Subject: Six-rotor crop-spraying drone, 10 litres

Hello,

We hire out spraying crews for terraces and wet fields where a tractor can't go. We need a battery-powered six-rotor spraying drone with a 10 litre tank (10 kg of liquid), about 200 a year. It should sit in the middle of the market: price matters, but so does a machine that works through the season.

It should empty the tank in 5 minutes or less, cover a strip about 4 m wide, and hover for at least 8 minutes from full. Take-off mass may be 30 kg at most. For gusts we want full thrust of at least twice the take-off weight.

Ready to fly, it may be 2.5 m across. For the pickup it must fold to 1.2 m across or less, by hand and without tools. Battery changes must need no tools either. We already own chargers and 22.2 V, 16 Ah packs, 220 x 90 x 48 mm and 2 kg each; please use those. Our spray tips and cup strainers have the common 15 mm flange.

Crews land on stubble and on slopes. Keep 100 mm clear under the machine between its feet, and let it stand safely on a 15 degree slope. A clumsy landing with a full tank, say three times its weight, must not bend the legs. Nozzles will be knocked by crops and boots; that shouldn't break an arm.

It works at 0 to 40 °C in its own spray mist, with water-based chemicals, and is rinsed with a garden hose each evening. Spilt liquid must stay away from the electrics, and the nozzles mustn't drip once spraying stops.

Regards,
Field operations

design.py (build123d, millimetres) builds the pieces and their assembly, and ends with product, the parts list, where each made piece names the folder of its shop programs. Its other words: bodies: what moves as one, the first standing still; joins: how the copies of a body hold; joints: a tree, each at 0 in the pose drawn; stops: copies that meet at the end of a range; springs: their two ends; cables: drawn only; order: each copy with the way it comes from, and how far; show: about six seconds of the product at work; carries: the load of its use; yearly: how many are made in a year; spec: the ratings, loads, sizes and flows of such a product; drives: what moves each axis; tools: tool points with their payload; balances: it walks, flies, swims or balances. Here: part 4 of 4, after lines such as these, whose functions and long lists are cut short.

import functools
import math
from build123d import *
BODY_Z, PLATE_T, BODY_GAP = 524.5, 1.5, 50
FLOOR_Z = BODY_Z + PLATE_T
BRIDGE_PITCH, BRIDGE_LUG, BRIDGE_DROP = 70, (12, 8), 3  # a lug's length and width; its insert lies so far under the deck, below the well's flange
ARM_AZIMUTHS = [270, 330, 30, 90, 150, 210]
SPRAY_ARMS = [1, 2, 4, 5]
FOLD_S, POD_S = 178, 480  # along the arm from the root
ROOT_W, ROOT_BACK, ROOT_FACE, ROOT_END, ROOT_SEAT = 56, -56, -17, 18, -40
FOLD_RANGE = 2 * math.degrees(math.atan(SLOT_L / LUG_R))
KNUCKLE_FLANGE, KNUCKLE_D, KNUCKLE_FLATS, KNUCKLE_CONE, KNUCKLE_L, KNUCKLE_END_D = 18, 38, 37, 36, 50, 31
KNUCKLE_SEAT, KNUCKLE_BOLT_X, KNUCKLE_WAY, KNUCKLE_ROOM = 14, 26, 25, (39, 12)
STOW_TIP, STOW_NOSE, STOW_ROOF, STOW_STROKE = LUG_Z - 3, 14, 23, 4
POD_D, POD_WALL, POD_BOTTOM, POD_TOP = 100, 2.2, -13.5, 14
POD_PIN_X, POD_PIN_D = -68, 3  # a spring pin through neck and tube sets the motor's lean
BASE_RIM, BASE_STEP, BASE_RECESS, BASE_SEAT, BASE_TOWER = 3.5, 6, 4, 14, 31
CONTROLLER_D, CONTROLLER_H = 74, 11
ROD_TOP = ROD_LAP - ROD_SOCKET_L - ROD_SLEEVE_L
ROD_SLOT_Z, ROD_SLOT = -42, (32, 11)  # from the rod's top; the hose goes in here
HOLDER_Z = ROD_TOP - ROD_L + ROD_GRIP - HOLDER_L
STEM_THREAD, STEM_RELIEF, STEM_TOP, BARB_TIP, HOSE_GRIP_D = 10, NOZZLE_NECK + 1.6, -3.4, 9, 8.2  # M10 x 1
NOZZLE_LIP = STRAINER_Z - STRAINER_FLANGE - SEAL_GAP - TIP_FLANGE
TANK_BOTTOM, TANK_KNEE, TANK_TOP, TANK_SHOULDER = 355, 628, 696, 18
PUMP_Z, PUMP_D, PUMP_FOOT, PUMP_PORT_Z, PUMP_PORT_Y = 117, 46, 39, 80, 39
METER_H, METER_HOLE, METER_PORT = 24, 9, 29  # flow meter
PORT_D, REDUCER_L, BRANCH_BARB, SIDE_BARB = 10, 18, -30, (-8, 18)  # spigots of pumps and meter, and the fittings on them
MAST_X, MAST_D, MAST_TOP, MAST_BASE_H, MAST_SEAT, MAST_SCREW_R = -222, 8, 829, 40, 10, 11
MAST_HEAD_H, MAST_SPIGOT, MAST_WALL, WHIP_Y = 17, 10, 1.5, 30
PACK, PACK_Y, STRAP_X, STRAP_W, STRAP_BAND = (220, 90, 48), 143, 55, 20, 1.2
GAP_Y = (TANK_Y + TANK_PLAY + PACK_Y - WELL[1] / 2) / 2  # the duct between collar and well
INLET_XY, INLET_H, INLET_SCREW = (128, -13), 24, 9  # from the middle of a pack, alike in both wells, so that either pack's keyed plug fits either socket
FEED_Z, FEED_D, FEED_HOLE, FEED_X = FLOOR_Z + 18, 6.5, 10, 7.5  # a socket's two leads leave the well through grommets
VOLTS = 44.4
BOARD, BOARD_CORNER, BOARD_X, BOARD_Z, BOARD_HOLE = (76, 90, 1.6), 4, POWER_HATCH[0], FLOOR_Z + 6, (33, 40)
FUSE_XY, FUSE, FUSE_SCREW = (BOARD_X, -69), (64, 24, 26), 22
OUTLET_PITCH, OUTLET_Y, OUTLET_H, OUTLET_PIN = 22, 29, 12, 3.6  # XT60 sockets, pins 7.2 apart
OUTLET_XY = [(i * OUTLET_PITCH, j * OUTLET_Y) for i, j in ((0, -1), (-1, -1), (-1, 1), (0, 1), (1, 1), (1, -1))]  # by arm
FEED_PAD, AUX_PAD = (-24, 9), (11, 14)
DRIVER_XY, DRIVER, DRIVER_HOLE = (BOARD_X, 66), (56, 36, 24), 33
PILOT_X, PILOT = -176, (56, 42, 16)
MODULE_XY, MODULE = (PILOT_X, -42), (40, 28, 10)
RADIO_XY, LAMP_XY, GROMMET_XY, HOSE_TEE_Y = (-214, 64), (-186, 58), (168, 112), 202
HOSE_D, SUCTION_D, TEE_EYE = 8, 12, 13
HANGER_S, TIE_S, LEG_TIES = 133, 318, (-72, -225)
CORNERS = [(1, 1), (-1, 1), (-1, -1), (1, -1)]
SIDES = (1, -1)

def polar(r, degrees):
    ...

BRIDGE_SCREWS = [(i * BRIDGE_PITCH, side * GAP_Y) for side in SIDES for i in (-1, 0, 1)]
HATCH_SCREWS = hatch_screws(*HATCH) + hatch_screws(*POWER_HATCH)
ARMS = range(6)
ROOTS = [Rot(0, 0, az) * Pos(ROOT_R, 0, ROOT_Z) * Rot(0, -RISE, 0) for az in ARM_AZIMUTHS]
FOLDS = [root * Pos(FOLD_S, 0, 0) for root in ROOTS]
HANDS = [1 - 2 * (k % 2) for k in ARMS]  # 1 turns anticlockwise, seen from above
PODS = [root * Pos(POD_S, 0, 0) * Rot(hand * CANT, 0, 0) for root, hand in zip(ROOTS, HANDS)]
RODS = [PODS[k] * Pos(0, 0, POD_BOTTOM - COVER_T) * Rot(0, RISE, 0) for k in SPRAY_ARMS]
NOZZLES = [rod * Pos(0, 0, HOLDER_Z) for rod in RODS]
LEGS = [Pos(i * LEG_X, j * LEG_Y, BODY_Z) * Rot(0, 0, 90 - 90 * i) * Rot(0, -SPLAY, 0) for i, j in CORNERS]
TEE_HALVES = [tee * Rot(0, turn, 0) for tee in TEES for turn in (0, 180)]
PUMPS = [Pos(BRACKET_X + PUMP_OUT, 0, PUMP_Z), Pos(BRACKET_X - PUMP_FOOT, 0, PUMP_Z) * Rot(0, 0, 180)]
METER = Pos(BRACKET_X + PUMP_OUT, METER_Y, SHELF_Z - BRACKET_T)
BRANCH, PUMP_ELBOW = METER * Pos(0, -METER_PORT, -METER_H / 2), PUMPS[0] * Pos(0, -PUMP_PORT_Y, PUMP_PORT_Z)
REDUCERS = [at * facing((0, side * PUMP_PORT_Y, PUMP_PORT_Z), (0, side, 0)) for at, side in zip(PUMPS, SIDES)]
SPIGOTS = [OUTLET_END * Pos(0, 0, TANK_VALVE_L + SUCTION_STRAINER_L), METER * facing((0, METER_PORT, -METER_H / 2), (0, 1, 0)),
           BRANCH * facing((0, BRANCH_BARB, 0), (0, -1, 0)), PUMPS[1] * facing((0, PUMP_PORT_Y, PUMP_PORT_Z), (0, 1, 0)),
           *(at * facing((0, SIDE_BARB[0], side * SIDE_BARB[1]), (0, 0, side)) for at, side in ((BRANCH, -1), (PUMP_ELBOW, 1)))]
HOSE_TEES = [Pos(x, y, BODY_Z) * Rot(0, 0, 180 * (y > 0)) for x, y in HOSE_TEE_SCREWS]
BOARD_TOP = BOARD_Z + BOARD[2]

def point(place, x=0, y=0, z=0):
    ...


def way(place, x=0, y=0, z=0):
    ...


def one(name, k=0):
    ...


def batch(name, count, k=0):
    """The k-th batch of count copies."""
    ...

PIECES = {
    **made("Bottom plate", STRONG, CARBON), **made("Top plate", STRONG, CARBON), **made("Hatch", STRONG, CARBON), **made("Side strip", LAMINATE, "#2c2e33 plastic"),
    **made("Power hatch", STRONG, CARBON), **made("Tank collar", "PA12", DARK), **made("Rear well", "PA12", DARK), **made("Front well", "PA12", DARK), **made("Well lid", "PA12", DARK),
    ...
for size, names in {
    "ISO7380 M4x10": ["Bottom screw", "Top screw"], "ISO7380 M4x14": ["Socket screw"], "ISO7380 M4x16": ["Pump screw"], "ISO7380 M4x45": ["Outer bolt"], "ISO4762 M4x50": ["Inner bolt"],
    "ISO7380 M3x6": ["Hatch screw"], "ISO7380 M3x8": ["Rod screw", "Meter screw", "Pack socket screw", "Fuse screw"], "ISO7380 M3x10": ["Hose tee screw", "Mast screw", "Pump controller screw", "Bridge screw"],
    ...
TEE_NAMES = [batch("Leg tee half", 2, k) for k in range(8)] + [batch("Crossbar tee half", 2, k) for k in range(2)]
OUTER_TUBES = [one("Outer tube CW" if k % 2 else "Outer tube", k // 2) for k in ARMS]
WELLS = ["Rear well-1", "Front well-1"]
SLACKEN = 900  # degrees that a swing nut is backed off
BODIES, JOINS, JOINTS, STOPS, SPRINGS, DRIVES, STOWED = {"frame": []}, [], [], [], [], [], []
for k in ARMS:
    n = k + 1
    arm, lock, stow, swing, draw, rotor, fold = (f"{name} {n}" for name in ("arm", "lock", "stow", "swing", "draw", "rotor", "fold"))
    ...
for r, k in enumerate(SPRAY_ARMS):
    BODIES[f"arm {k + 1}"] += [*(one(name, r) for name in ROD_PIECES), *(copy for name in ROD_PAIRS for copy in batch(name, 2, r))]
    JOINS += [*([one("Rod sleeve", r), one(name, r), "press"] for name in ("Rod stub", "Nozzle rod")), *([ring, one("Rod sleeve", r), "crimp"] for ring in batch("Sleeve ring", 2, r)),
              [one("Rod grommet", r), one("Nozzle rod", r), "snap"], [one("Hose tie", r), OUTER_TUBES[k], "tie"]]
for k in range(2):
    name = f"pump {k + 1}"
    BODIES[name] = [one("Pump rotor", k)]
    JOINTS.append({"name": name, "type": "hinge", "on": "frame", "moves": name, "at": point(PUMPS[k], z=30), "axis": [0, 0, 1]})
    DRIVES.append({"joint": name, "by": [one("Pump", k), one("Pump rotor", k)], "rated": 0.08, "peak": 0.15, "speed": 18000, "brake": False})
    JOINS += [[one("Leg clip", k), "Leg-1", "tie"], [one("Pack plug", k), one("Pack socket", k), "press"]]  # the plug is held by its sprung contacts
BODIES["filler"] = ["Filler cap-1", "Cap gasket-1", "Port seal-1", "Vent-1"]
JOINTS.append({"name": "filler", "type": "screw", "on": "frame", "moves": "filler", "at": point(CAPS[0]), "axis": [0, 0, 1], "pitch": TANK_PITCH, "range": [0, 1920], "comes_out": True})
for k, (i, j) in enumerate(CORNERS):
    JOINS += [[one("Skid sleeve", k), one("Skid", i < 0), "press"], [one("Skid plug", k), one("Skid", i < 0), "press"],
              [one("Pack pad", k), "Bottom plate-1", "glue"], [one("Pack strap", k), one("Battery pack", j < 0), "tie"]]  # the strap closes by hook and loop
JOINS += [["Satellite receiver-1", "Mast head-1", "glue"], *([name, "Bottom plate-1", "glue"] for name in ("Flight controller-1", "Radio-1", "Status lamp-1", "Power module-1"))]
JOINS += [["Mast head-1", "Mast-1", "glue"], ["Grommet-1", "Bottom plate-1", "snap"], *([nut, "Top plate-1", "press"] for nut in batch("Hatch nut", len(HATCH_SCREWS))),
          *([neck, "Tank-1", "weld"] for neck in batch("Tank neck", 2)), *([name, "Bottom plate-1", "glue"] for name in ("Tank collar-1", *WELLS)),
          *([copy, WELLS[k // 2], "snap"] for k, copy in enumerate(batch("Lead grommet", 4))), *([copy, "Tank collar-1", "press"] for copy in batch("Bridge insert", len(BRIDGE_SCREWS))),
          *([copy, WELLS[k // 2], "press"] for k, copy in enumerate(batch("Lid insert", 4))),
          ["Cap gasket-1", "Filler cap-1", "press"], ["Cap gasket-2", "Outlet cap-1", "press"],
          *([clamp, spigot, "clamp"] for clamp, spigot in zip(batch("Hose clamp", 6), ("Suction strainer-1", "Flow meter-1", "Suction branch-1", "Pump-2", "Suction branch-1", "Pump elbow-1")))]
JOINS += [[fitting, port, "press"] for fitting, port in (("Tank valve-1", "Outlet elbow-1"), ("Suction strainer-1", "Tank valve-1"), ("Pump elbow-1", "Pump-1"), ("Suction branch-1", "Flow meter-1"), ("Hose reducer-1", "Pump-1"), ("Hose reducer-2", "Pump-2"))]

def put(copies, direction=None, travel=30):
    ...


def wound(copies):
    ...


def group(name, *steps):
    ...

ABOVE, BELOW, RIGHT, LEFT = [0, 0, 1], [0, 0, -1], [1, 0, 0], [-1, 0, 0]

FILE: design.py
def arm_steps(k):
    """Motor, then outer arm, then the whole arm: each built on the bench."""
    n = k + 1
    out, side, up = way(ROOTS[k], x=1), way(ROOTS[k], y=1), way(ROOTS[k], z=1)
    other, down = way(ROOTS[k], y=-1), way(ROOTS[k], z=-1)
    top, under = way(PODS[k], z=1), way(PODS[k], z=-1)
    rings = list(zip(batch("Bearing outer ring", 2, k), batch("Bearing inner ring", 2, k)))
    r = SPRAY_ARMS.index(k) if k in SPRAY_ARMS else None
    socket = [] if r is None else [put(one("Rod socket", r), under), put(batch("Rod screw", 2, r), top)]
    return [
        group(f"bell {n}", put(one("Motor bell", k)), put(one("Motor shaft", k), top, 45), put(one("Magnet ring", k), under), put(one("Bearing shim", k), under, 40)),
        group(f"motor {n}", put(one("Motor base", k)), put(list(rings[0]), under), put(one("Bearing spacer", k), top),
              put(list(rings[1]), top), put(one("Stator", k), top), put(f"@bell {n}", top, 45),
              put(one("Shaft washer", k), under), put(one("Shaft screw", k), under)),
        group(f"cover {n}", put(one("Pod cover", k)), *socket, put(one("Motor controller", k), top)),
        group(f"outer arm {n}", put(one("Fold knuckle", k)), put(OUTER_TUBES[k], out, 45), put(one("Outer bolt", k), side, 55), put(one("Outer nut", k), other),
              put(one("Motor pod", k), out, 60), put(one("Pod pin", k), way(PODS[k], y=1), 40), put(batch("Pinch screw", 2, k), way(PODS[k], y=1)),
              put(f"@cover {n}", under), put(f"@motor {n}", top), put(batch("Pod screw", 6, k), under, 45)),
        group(f"whole arm {n}", put(one("Root block", k)), put(one("Inner tube", k), out, 70), put(one("Fold fork", k), out, 40), put(batch("Inner bolt", 2, k), side, 60),
              put(batch("Inner nut", 2, k), other), put(f"@outer arm {n}", out), put(batch("Fold washer", 2, k), side), put(one("Fold pin", k), up, 45), put(one("Fold clip", k), side, 15),
              put(one("Stow spring", k), down, 50), put(one("Stow pin", k), down, 55), put(one("Lock knob", 6 + k), up),
              put(one("Lock spring", k), down, 40), put(one("Lock pin", k), down, 50), put(one("Lock knob", k), up),
              put(one("Swing bolt", k), other), put(one("Swing pin", k), down), put(one("Swing nut", k), out)),
    ]


def propeller_steps(k):
    top, blades = way(PODS[k], z=1), [f"blade {k + 1}{side}" for side in "ab"]
    return [*(group(name, put(BODIES[name][1]), put(BODIES[name][0], top)) for name in blades),
            put(one("Propeller hub", k), top), put(batch("Hub screw", 4, k), top), put(batch("Blade bush", 2, k), top), put(batch("Friction washer", 2, k), top),
            put(batch("Blade washer", 2, 2 * k), top), put([f"@{name}" for name in blades], top), put(batch("Blade washer", 2, 2 * k + 1), top),
            put(one("Hub strap", k), top), put(batch("Blade bolt", 2, k), top)]


def rod_steps(r):
    up, down, inboard = way(RODS[r], z=1), way(RODS[r], z=-1), way(RODS[r], x=-1)
    screws, seals, rings = (batch(name, 2, r) for name in ("Rod lock screw", "Nozzle seal", "Sleeve ring"))
    return [group(f"nozzle cap {r + 1}", put(one("Nozzle cap", r)), put(one("Spray tip", r), up), put(seals[1], up), put(one("Nozzle strainer", r), up), put(seals[0], up)),
            group(f"rod {r + 1}", put(one("Nozzle holder", r)), put(one("Nozzle body", r), down), put(one("Drip valve", r), down), put(f"@nozzle cap {r + 1}", down), put(one("Nozzle rod", r), up),
                  put(screws[1], inboard), put(one("Rod grommet", r), inboard), put(one("Rod sleeve", r), up), put(one("Rod stub", r), up), put(rings[1], up, 70), put(rings[0], up, 45)),
            put(f"@rod {r + 1}", down), put(screws[0], inboard)]


def tee_steps(t):
    sides = [way(half, z=1) for half in TEE_HALVES[2 * t:2 * t + 2]]
    return [put(one(name, 2 * t + i) if name else TEE_NAMES[t][i], sides[i]) for name in (None, "Tee nut", "Tee screw") for i in range(2)]


def gear_steps(s):
    """One side of the landing gear: two legs, side bar and skid."""
    legs = [k for k, (i, j) in enumerate(CORNERS) if (i < 0) == s]
    up, outboard, inboard = way(LEGS[legs[0]], z=1), way(LEGS[legs[0]], x=1), way(LEGS[legs[0]], x=-1)
    ends = [step for k in legs for step in (put(one("Skid sleeve", k), [0, CORNERS[k][1], 0], 75), put(one("Skid plug", k), [0, CORNERS[k][1], 0]))]
    first, second = legs
    near_tee, far_tee = tee_steps(4 + first), tee_steps(4 + second)
    return group(f"gear side {s + 1}", put(TEE_NAMES[first][0]), put(one("Skid", s), inboard), put(one("Leg", first), inboard), *tee_steps(first)[1:],
                 tee_steps(second)[0], put(one("Leg", second), inboard), *tee_steps(second)[1:],
                 near_tee[0], far_tee[1], put(one("Side bar", s), near_tee[1]["from"]), near_tee[1], far_tee[0], *near_tee[2:], *far_tee[2:], *ends,
                 put([one("Leg socket", k) for k in legs], up, 50), put([one("Leg bolt", k) for k in legs], outboard, 40), put([one("Leg nut", k) for k in legs], inboard))


ORDER = [
    *(step for k in ARMS for step in arm_steps(k)),
    gear_steps(0), gear_steps(1),
    group("board", put("Distribution board-1"), put(batch("Arm fuse", 6), ABOVE), put(batch("Arm socket", 6), ABOVE)),
    group("top", put("Top plate-1"), put(batch("Hatch nut", len(HATCH_SCREWS)), BELOW), put("Mast base-1", ABOVE), put(batch("Mast screw", 4), ABOVE, 55), put(batch("Mast nut", 4), BELOW)),
    group("pumps", put("Pump bracket-1"), put(["Pump-1", "Pump rotor-1"], RIGHT, 80), put(["Pump-2", "Pump rotor-2"], LEFT), put(batch("Pump screw", 4), RIGHT, 70), put(batch("Pump nut", 4), LEFT, 70),
          put("Flow meter-1", RIGHT, 50), put(batch("Meter screw", 2), ABOVE)),
    group("outlet", put("Outlet cap-1"), put("Port seal-2", BELOW), put("Outlet elbow-1", BELOW), put("Cap gasket-2", ABOVE, 40)),
    group("tank", put("Tank-1"), put("Tank neck-1", ABOVE), put("Tank neck-2", BELOW), put("@outlet", BELOW, 60)),
    group("branch", put("Suction branch-1"), put("Hose clamp-5", BELOW)), group("elbow", put("Pump elbow-1"), put("Hose clamp-6", ABOVE)),
    group("collar", put("Tank collar-1"), put(batch("Bridge insert", len(BRIDGE_SCREWS)), ABOVE)),
    *(group(f"well {k + 1}", put(WELLS[k]), put(batch("Lead grommet", 2, k), [0, -side, 0], 15), put(one("Well seal", k), ABOVE), put(batch("Lid insert", 2, k), ABOVE)) for k, side in enumerate(SIDES)),
    group("filler", put("Filler cap-1"), put("Port seal-1", ABOVE), put("Vent-1", ABOVE), put("Cap gasket-1", BELOW)),
    put("Bottom plate-1"),
    put("Grommet-1", ABOVE), put(["@gear side 1", "@gear side 2"], BELOW), put(batch("Leg post", 4), ABOVE), put(batch("Socket screw", 16), ABOVE, 55),
    put([TEE_NAMES[8][1], TEE_NAMES[9][1]], BELOW), put("Crossbar-1", ABOVE), *(step for t in (8, 9) for i, step in enumerate(tee_steps(t)) if i != 1),
    put(batch("Hose tee", 2), BELOW), put(batch("Hose tee screw", 2), ABOVE), put(batch("Hose tee nut", 2), BELOW),
    put("Whip antenna-1", BELOW), put("Whip nut-1", ABOVE), put("Status lamp-1", BELOW),
    put(batch("Board spacer", 4), ABOVE), put("@board", ABOVE), put(batch("Board screw", 4), BELOW), put(batch("Board nut", 4), ABOVE),
    put(["Pump controller-1", "Main fuse-1", *batch("Pack socket", 2)], ABOVE), put(batch("Pump controller screw", 2) + batch("Fuse screw", 2), BELOW), put(batch("Pack socket screw", 4), BELOW), put(batch("Pump controller nut", 2), ABOVE),
    put(["Flight controller-1", "Radio-1", "Power module-1", *batch("Pack pad", 4)], ABOVE),
    *(step for k in ARMS for step in (put(f"@whole arm {k + 1}", ABOVE, 60), put(batch("Bottom screw", 4, k), BELOW))),
    # A well comes down just outside the collar's lugs, and moves in before it touches its bed
    put("@collar", ABOVE, 60), *({"put": [f"@well {k + 1}"], "path": [[0, 0, 3], [0, 3 * side, 0], [0, 0, 60]]} for k, side in enumerate(SIDES)), put("Collar seal-1", ABOVE),
    put(batch("Spacer", 9), ABOVE, 60), put(batch("Bottom screw", 33)[24:], BELOW), put(batch("Arm plug", 6), ABOVE),
    put(batch("Side strip", 6), ABOVE, 60), put("@top", ABOVE, 160), put(batch("Top screw", 33), ABOVE), put(batch("Bridge screw", len(BRIDGE_SCREWS)), ABOVE),
    put(["Hatch seal-1", "Power hatch seal-1"], ABOVE, 50), put(["Hatch-1", "Power hatch-1"], ABOVE, 50), put(batch("Hatch screw", len(HATCH_SCREWS)), ABOVE), put(batch("Tank post", 4), ABOVE),
    put("@tank", ABOVE, 320), put("Tank rail-1", RIGHT), put("Tank rail-2", LEFT), put(batch("Thumb screw", 4), ABOVE), put("@filler", ABOVE),
    put("Tank valve-1", RIGHT), put("Suction strainer-1", RIGHT),
    put(["Bar clamp-1", "Bar clamp-3"], RIGHT), put(["Bar clamp-2", "Bar clamp-4"], LEFT), put("@pumps", RIGHT, 120), put(batch("Clamp screw", 4), RIGHT, 80), put(batch("Clamp nut", 4), LEFT),
    put(["@branch", "@elbow"], [0, -1, 0], 50), put(batch("Hose reducer", 2), [0, 1, 0]), *(put(one("Hose clamp", k), way(at, z=1), 15) for k, at in enumerate(SPIGOTS[:4])),
    *(step for r in range(4) for step in rod_steps(r)),
    wound(batch("Hose hanger", 6) + batch("Hose tie", 4) + batch("Leg clip", 2)),
    put("Mast-1", ABOVE, 40), put("Mast lock screw-1", LEFT), put("Mast head-1", ABOVE), put("Satellite receiver-1", ABOVE),
    put(batch("Battery pack", 2), ABOVE, 200), wound(batch("Pack strap", 4)),
    *(step for k in ARMS for step in propeller_steps(k)),
    put(batch("Pack plug", 2), ABOVE, 60), put(batch("Well lid", 2), ABOVE, 60), put(batch("Lid screw", 4), ABOVE),
]


def cable(d, finish, *runs, radius=None):
    """Each run is a body and corners on it; the corners are rounded as widely as radius and the room between them allow."""
    bodies, corners = zip(*[(body, Vector(*corner)) for body, *some in runs for corner in some])
    spans = [b - a for a, b in zip(corners, corners[1:])]
    turns = [0, *(math.tan(math.radians(a.get_angle(b) / 2)) for a, b in zip(spans, spans[1:])), 0]
    room = [span.length / max(a + b, 1e-6) for span, a, b in zip(spans, turns, turns[1:])]
    stations = [(bodies[0], corners[0], spans[0])]
    for i in range(1, len(spans)):
        r = min(max(radius or 4 * d, 5 / max(turns[i], 1e-6)), room[i - 1], room[i])
        before, after = spans[i - 1].normalized(), spans[i].normalized()
        stations.append((bodies[i], corners[i] - before * r * turns[i], before))
        if turns[i] > 0.5:
            stations.append((bodies[i], corners[i] + (after - before).normalized() * r * (math.hypot(1, turns[i]) - 1), before + after))
        stations.append((bodies[i], corners[i] + after * r * turns[i], after))
    stations.append((bodies[-1], corners[-1], spans[-1]))
    kept = [a for i, (a, b) in enumerate(zip(stations, stations[1:])) if i == 0 or min((a[1] - b[1]).length, (a[1] - corners[0]).length) > 1] + stations[-1:]
    return {"d": d, "finish": finish, "through": [[body, [round(v, 2) for v in at], [round(v, 4) for v in heading.normalized()]] for body, at, heading in kept]}


def on(place, *corners):
    return [point(place, *corner) for corner in corners]


def beside(corners, offset):
    """The same way, so far to its left."""
    lefts = [Vector(a[1] - b[1], b[0] - a[0]).normalized() for a, b in zip(corners, corners[1:])]
    return [tuple(Vector(*corner) + (a + b) * (offset / (1 + a.dot(b)))) for corner, a, b in zip(corners, lefts[:1] + lefts, lefts + lefts[-1:])]


def into_arm(d, finish, k, lane, y, z, clock):
    """From its lane in the body, past the cross bolts and under the pod's pin, to the motor controller. Two loose turns in the inner tube pay out as the arm folds."""
    coil = [(14 + 10.7 * i, *polar(14, clock + 60 * i)) for i in range(13)]
    inner = on(ROOTS[k], (ROOT_SEAT, y, 1.2 * z), *coil, (FOLD_S - 10, y, z))
    outer = on(FOLDS[k], (KNUCKLE_SEAT, y, z), (KNUCKLE_L, y, z)) + on(PODS[k], *[(x, y, min(z, -4.2)) for x in (POD_PIN_X - 20, -CONTROLLER_D / 2)])
    return cable(d, finish, ["frame", *lane, *inner], [f"arm {k + 1}", *outer])


# Rails
#   44.4 V, 70 A in a loaded hover and 230 A for seconds: two packs in series through the 150 A main fuse, 8 AWG, through the anti-spark plugs to the distribution board.
#     With its lid off, pulling either plug by its handle cuts every drive; in flight the radio disarms them.
#   44.4 V, 40 A at most for each rotor: board, 50 A fuse, XT60, a 12 AWG pair through the arm, the motor controller in its pod, three phase leads to the stator.
#   12 V 15 A: pump controller, fed from the board through a 5 A fuse; a two-core cable to each pump. Together they take 6 A at work and 11.3 A at their peak, which is 3.4 A from the board.
#   5 V 3 A: power module, fed from the board through a 3 A fuse; four cores to the flight controller, which passes it on.
# Signals, each in a cable of Ø3 with its return and, for the sensors, 5 V
#   Flight controller to: six motor controllers, pump controller, satellite receiver, radio (control and telemetry), status lamp. Flow meter to pump controller. Whip to radio, coaxial.
# Phase, signal and pump leads end in the bought units' own plugs, and each arm's leads run in a braid; plugs and braid aren't drawn
RED, WIRE, GREY, HOSE = "red rubber", "black rubber", "grey rubber", "#ecebe6 plastic"
PAIR, LOW_Z, SIGNAL_Z, PLUG_Z = 2.4, FLOOR_Z + 4, FLOOR_Z + 12.5, BOARD_TOP + OUTLET_H + 9.4
ROUND_PACK = [(156, 100), (156, 174), (96, 209), (0, 210)]
GAP_X = GAP_Y * math.sqrt(3)  # where it meets a side arm's axis
PILOT_SIDE, DRIVER_END, DRIVER_SIDE = PILOT[1] / 2, DRIVER_XY[0] - DRIVER[0] / 2, DRIVER[1] / 2
CABLES = []

for k in ARMS:
    x, y = BOARD_X + OUTLET_XY[k][0], OUTLET_Y + 4.1
    if k % 3 == 0:
        power = [(x, y, PLUG_Z), (x, y + 12, PLUG_Z), (x - 6, y + 32, PLUG_Z + 8), *((u, v, PLUG_Z + 8) for u, v in ROUND_PACK[:-1]), (*ROUND_PACK[-1], PLUG_Z + 2), (0, 232, PLUG_Z + 1)]
        signal = [(PILOT_X + 10, PILOT_SIDE, SIGNAL_Z), *((-u, v, SIGNAL_Z) for u, v in [(-PILOT_X - 10, 100), *ROUND_PACK[1:]])]
    elif k < 3:
        power = [(x, y, PLUG_Z), (x, x / math.sqrt(3), PLUG_Z), (*polar(226, 30), PLUG_Z)]
        signal = [(PILOT_X + 20, PILOT_SIDE, SIGNAL_Z), (PILOT_X + 20, GAP_Y, SIGNAL_Z), (GAP_X, GAP_Y, SIGNAL_Z)]
    else:
        power = [(x, y, PLUG_Z), (x, y + 12, PLUG_Z), (x - 8, GAP_Y - 16, PLUG_Z + 14), (GAP_X + 20, GAP_Y, PLUG_Z + 14),
                 (GAP_X - 20, GAP_Y, PLUG_Z + 14), (BRIDGE_PITCH + 24, GAP_Y, PLUG_Z + 7), (-GAP_X, GAP_Y, PLUG_Z + 7), (*polar(222, 150), PLUG_Z)]
        signal = [(PILOT_X, PILOT_SIDE, SIGNAL_Z), (PILOT_X, -PILOT_X / math.sqrt(3), SIGNAL_Z)]
    power, signal = ([(u, math.copysign(v, OUTLET_XY[k][1]), z) for u, v, z in lane] for lane in (power, signal))
    CABLES += [into_arm(4.5, finish, k, beside(power, side * PAIR), side * PAIR, 7.5, 90 - 22 * side) for side, finish in zip(SIDES, (WIRE, RED))]
    CABLES += [into_arm(3, GREY, k, signal, 0, -7.5, 270)]
    CABLES += [cable(3, WIRE, [f"arm {k + 1}", *on(PODS[k], *[(*polar(33.6, turn), z) for z in (POD_BOTTOM + CONTROLLER_H, POD_TOP + BASE_SEAT - 3.5)])]) for turn in (-6, 0, 6)]
for side, finish in zip(SIDES, (RED, WIRE)):
    x, y, pad = INLET_XY[0], side * PACK_Y + INLET_XY[1], (BOARD_X + FEED_PAD[0], side * FEED_PAD[1])
    CABLES += [cable(FEED_D, lead, ["frame", (PACK[0] / 2, y + 36, z), (x, y + 36, z), (x, y + 14, z)]) for lead, z in ((RED, PLUG_Z + 10), (WIRE, PLUG_Z + 1))]
    outer, inner = ([(x + i * u, v, FEED_Z) for u, v in ((3.5, y - side * 14), (FEED_X, y - side * 26), (FEED_X, side * (GAP_Y - 8)))] for i in SIDES)
    if side > 0:
        feed = [*outer, (147, 64, FEED_Z), (149, 30, PLUG_Z + 4)]
        link = [*inner, *((u, v, FEED_Z) for u, v in ((135, 40), (135, -25), (150, -51), (FUSE_XY[0] + 10, -51), (FUSE_XY[0] + FUSE_SCREW, FUSE_XY[1] + FUSE[1] / 2)))]
    else:
        feed = [*inner, (128, -60, FEED_Z + 4), (140, -36, PLUG_Z + 4)]
        link = [*outer[:2], (x + FEED_X, FUSE_XY[1] - 3, FEED_Z), (FUSE_XY[0] - FUSE[0] / 2, FUSE_XY[1] - 3, FEED_Z)]
    CABLES += [cable(FEED_D, finish, ["frame", *feed, (*pad, PLUG_Z + 4), (*pad, BOARD_TOP)]), cable(FEED_D, RED, ["frame", *link])]  # the second links the packs through the fuse
    x, y = BOARD_X + side * AUX_PAD[0], AUX_PAD[1]
    CABLES.append(cable(2.5, finish, ["frame", (x, y, BOARD_TOP), (x, y, FEED_Z), (x, DRIVER_XY[1] - DRIVER_SIDE, FEED_Z)]))
    lane = beside([(u, v, LOW_Z + 3) for u, v in ((x, -50), (147.5, -50), (147.5, -GAP_Y), (MODULE_XY[0] + 10, -GAP_Y), (MODULE_XY[0] + 10, MODULE_XY[1] - MODULE[1] / 2))], side * 1.4)
    CABLES.append(cable(2.5, finish, ["frame", (x, -y, BOARD_TOP), (x, -y, FEED_Z - 3), (x, -36, SIGNAL_Z), *lane]))
CABLES += [
    cable(3, GREY, ["frame", *((u, v, LOW_Z) for u, v in [(PILOT_X + 20, PILOT_SIDE), (PILOT_X + 20, GAP_Y), (130, GAP_Y), (148, 78), (DRIVER_END, 78)])]),
    cable(3, GREY, ["frame", (PILOT_X - 12, MODULE_XY[1] + MODULE[1] / 2, LOW_Z), (PILOT_X - 12, -PILOT_SIDE, LOW_Z)]),
    cable(3, WIRE, ["frame", (MAST_X, 0, MAST_TOP), (MAST_X, 0, SIGNAL_Z), (PILOT_X - PILOT[0] / 2, 0, SIGNAL_Z)]),
    cable(3, WIRE, ["frame", (*LAMP_XY, BODY_Z), (*LAMP_XY, SIGNAL_Z), (LAMP_XY[0], PILOT_SIDE, SIGNAL_Z)]),
    *(cable(3, GREY, ["frame", (RADIO_XY[0] + 11, y, z), (RADIO_XY[0] + 22, y, z), (RADIO_XY[0] + 22, PILOT_SIDE, z)]) for y, z in ((72, LOW_Z), (60, LOW_Z + 4))),
    cable(3, WIRE, ["frame", (MAST_X, WHIP_Y, BODY_Z + 9), (MAST_X, WHIP_Y, FLOOR_Z + 26), (*RADIO_XY, FLOOR_Z + 26), (*RADIO_XY, FLOOR_Z + 12)]),
]
# Through the grommet and down the right rear leg: flow meter, outer pump, inner pump
for d, (u, v), x, ends in ((3, (3.2, 0), 4.4, on(METER, (-26, 160, -2), (-11, 110, -26), (-11, 50, -16), (-11, 15, -16))),
                           (4, (-1, 2.6), 0, on(PUMPS[0], (-36, 170, 120), (-20, 150, 60), (0, 70, 14), (0, PUMP_D / 2, 14))),
                           (4, (-1, -2.6), -4.4, on(PUMPS[1], (-2, -166, 135), (18, -110, 60), (0, -60, 14), (0, -PUMP_D / 2, 14)))):
    hole = (GROMMET_XY[0] + u, GROMMET_XY[1] + v)
    CABLES.append(cable(d, WIRE, ["frame", (DRIVER_END + 14 + 1.5 * x, DRIVER_XY[1] + DRIVER_SIDE, FEED_Z + 2), *((*hole, z) for z in (FEED_Z + 2, FLOOR_Z + 5, BODY_Z - 22)),
                                  *on(LEGS[0], (6 + x, -22 + x, -85), (23 + x, 0, -135), (x + 5, 16, -185), (x, 14.3, LEG_TIES[1] + 10), (x, 14.3, LEG_TIES[1] - 14)), *ends], radius=30))
# Hoses: tank to flow meter, branch to each pump, each pump to its tee, each tee to two nozzles
CABLES += [
    cable(SUCTION_D, HOSE, ["frame", *on(SPIGOTS[0], (0, 0, 0), (0, 0, 25)), (185, 25, 272), (206, 112, 274), *on(METER, (0, 102, -METER_H / 2), (0, METER_PORT, -METER_H / 2))], radius=150),
    cable(SUCTION_D, HOSE, ["frame", *(point(at) for at in SPIGOTS[4:])]),
    cable(SUCTION_D, HOSE, ["frame", *on(BRANCH, (0, BRANCH_BARB, 0), (0, -70, 0)), (285, -200, 200), (190, -205, 178), (186, -125, 186), *on(PUMPS[1], (0, 70, PUMP_PORT_Z), (0, PUMP_PORT_Y, PUMP_PORT_Z))], radius=150),
]
for k, side in enumerate(SIDES):
    up_leg = on(LEGS[0], (side * 14, 30, -335), *[(side * 4.2, 21.5, z) for z in (LEG_TIES[1] - 20, LEG_TIES[0] + 54 + 6 * side)])
    under_body = [(108, 180, BODY_Z - 9), (138, 70, BODY_Z - 9), (138, -125, BODY_Z - 9)] if side > 0 else [(120, 165, BODY_Z - 20), (70, 125, BODY_Z - 9)]
    CABLES.append(cable(HOSE_D, HOSE, ["frame", *on(REDUCERS[k], (0, 0, REDUCER_L), (0, 0, 86)), *up_leg, *under_body,
                                       *on(HOSE_TEES[1 - k], (0, TEE_EYE + 64, -7), (0, TEE_EYE + 22, -7))], radius=60))
for r, k in enumerate(SPRAY_ARMS):
    i, j = (math.copysign(1, v) for v in polar(1, ARM_AZIMUTHS[k]))
    tee_y = HOSE_TEE_Y - TEE_EYE
    sag = [(i * x, j * y, BODY_Z - drop) for x, y, drop in ((20, tee_y, 7), (60, tee_y, 7), (160, tee_y + 6, 44), (255, 178, 26))]
    CABLES.append(cable(HOSE_D, HOSE, ["frame", *sag, *on(ROOTS[k], (HANGER_S - 30, 0, -32), (HANGER_S + 12, 0, -32))],
                        [f"arm {k + 1}", *on(ROOTS[k], (TIE_S - 70, 0, -30), (TIE_S - 20, 0, -19), (TIE_S + 30, 0, -19)),
                         *on(RODS[r], (-50, 0, -54), (0, 0, ROD_TOP + ROD_SLOT_Z + 7), (0, 0, HOLDER_Z + BARB_TIP))], radius=90))

EVERY = {name: value for stowed in STOWED for name, value in stowed.items()}
NUTS = {f"draw {k + 1}": SLACKEN for k in ARMS}
SPIN = {**{f"rotor {k + 1}": HANDS[k] * 2160 for k in ARMS}, "pump 1": 2160, "pump 2": 2160}
THRUST = 108  # newtons a rotor at 4200 rpm and 3.5 N m; a loaded hover takes 48 N at 2800 rpm and 1.6 N m

product = {
    "name": "Six-rotor crop sprayer, 10 litres",
    "yearly": 200,
    "pieces": PIECES,
    "bodies": BODIES,
    "joins": JOINS,
    "joints": JOINTS,
    "stops": STOPS,
    "springs": SPRINGS,
    "drives": DRIVES,
    "tools": [{"on": "Tank-1", "at": [0, 0, (TANK_BOTTOM + TANK_TOP) / 2], "payload_kg": 10}],
    "balances": True,
    "carries": [{"on": ["Tank-1"], "newtons": 100}],
    "cables": CABLES,
    "order": ORDER,
    "show": [
        {"move": NUTS, "seconds": 0.3},
        {"move": EVERY, "seconds": 0.8},
        {"move": {f"fold {k + 1}": round(FOLD_RANGE, 1) for k in ARMS}, "seconds": 1},
        *({"move": {f"stow {k + 1}": lift for k in ARMS}, "seconds": 0.3} for lift in (0, STOW_STROKE)),
        {"move": {f"fold {k + 1}": 0 for k in ARMS}, "seconds": 1},
        {"move": {name: 0 for name in EVERY if name not in NUTS}, "seconds": 0.8},
        {"move": {name: 0 for name in NUTS}, "seconds": 0.3},
        {"move": SPIN, "seconds": 2.5, "steady": True},
    ],
    "spec": {
        "grams": 16500,
        "volts": VOLTS,
        "watts": 3100,  # in a loaded hover
        "loads": [{"on": one("Motor base", k), "newtons": THRUST, "way": way(PODS[k], z=1), "at": point(PODS[k], z=POD_TOP + BASE_TOWER)} for k in ARMS[:2]]
        + [{"in": "Tank-1", "bar": 0.04}],  # vented: it bears only its own head of liquid
        "flows": [
            {"of": "water", "bar": 0.04, "in": [0, 0, TANK_TOP - 30], "out": point(SPIGOTS[0], z=-2), "bore": 6},
            {"of": "water", "bar": 0.04, "in": point(METER, 0, METER_PORT - 2, -METER_H / 2), "out": point(SPIGOTS[4], z=-2), "bore": 6},
            {"of": "water", "bar": 0.04, "in": point(SPIGOTS[5], z=-2), "out": point(PUMPS[0], 0, PUMP_PORT_Y - 2, PUMP_PORT_Z), "bore": 6},
            {"of": "water", "bar": 3.5, "in": point(NOZZLES[0], z=BARB_TIP - 2), "out": point(NOZZLES[0], z=NOZZLE_LIP - 7), "bore": 0.9},
        ],
    },
}
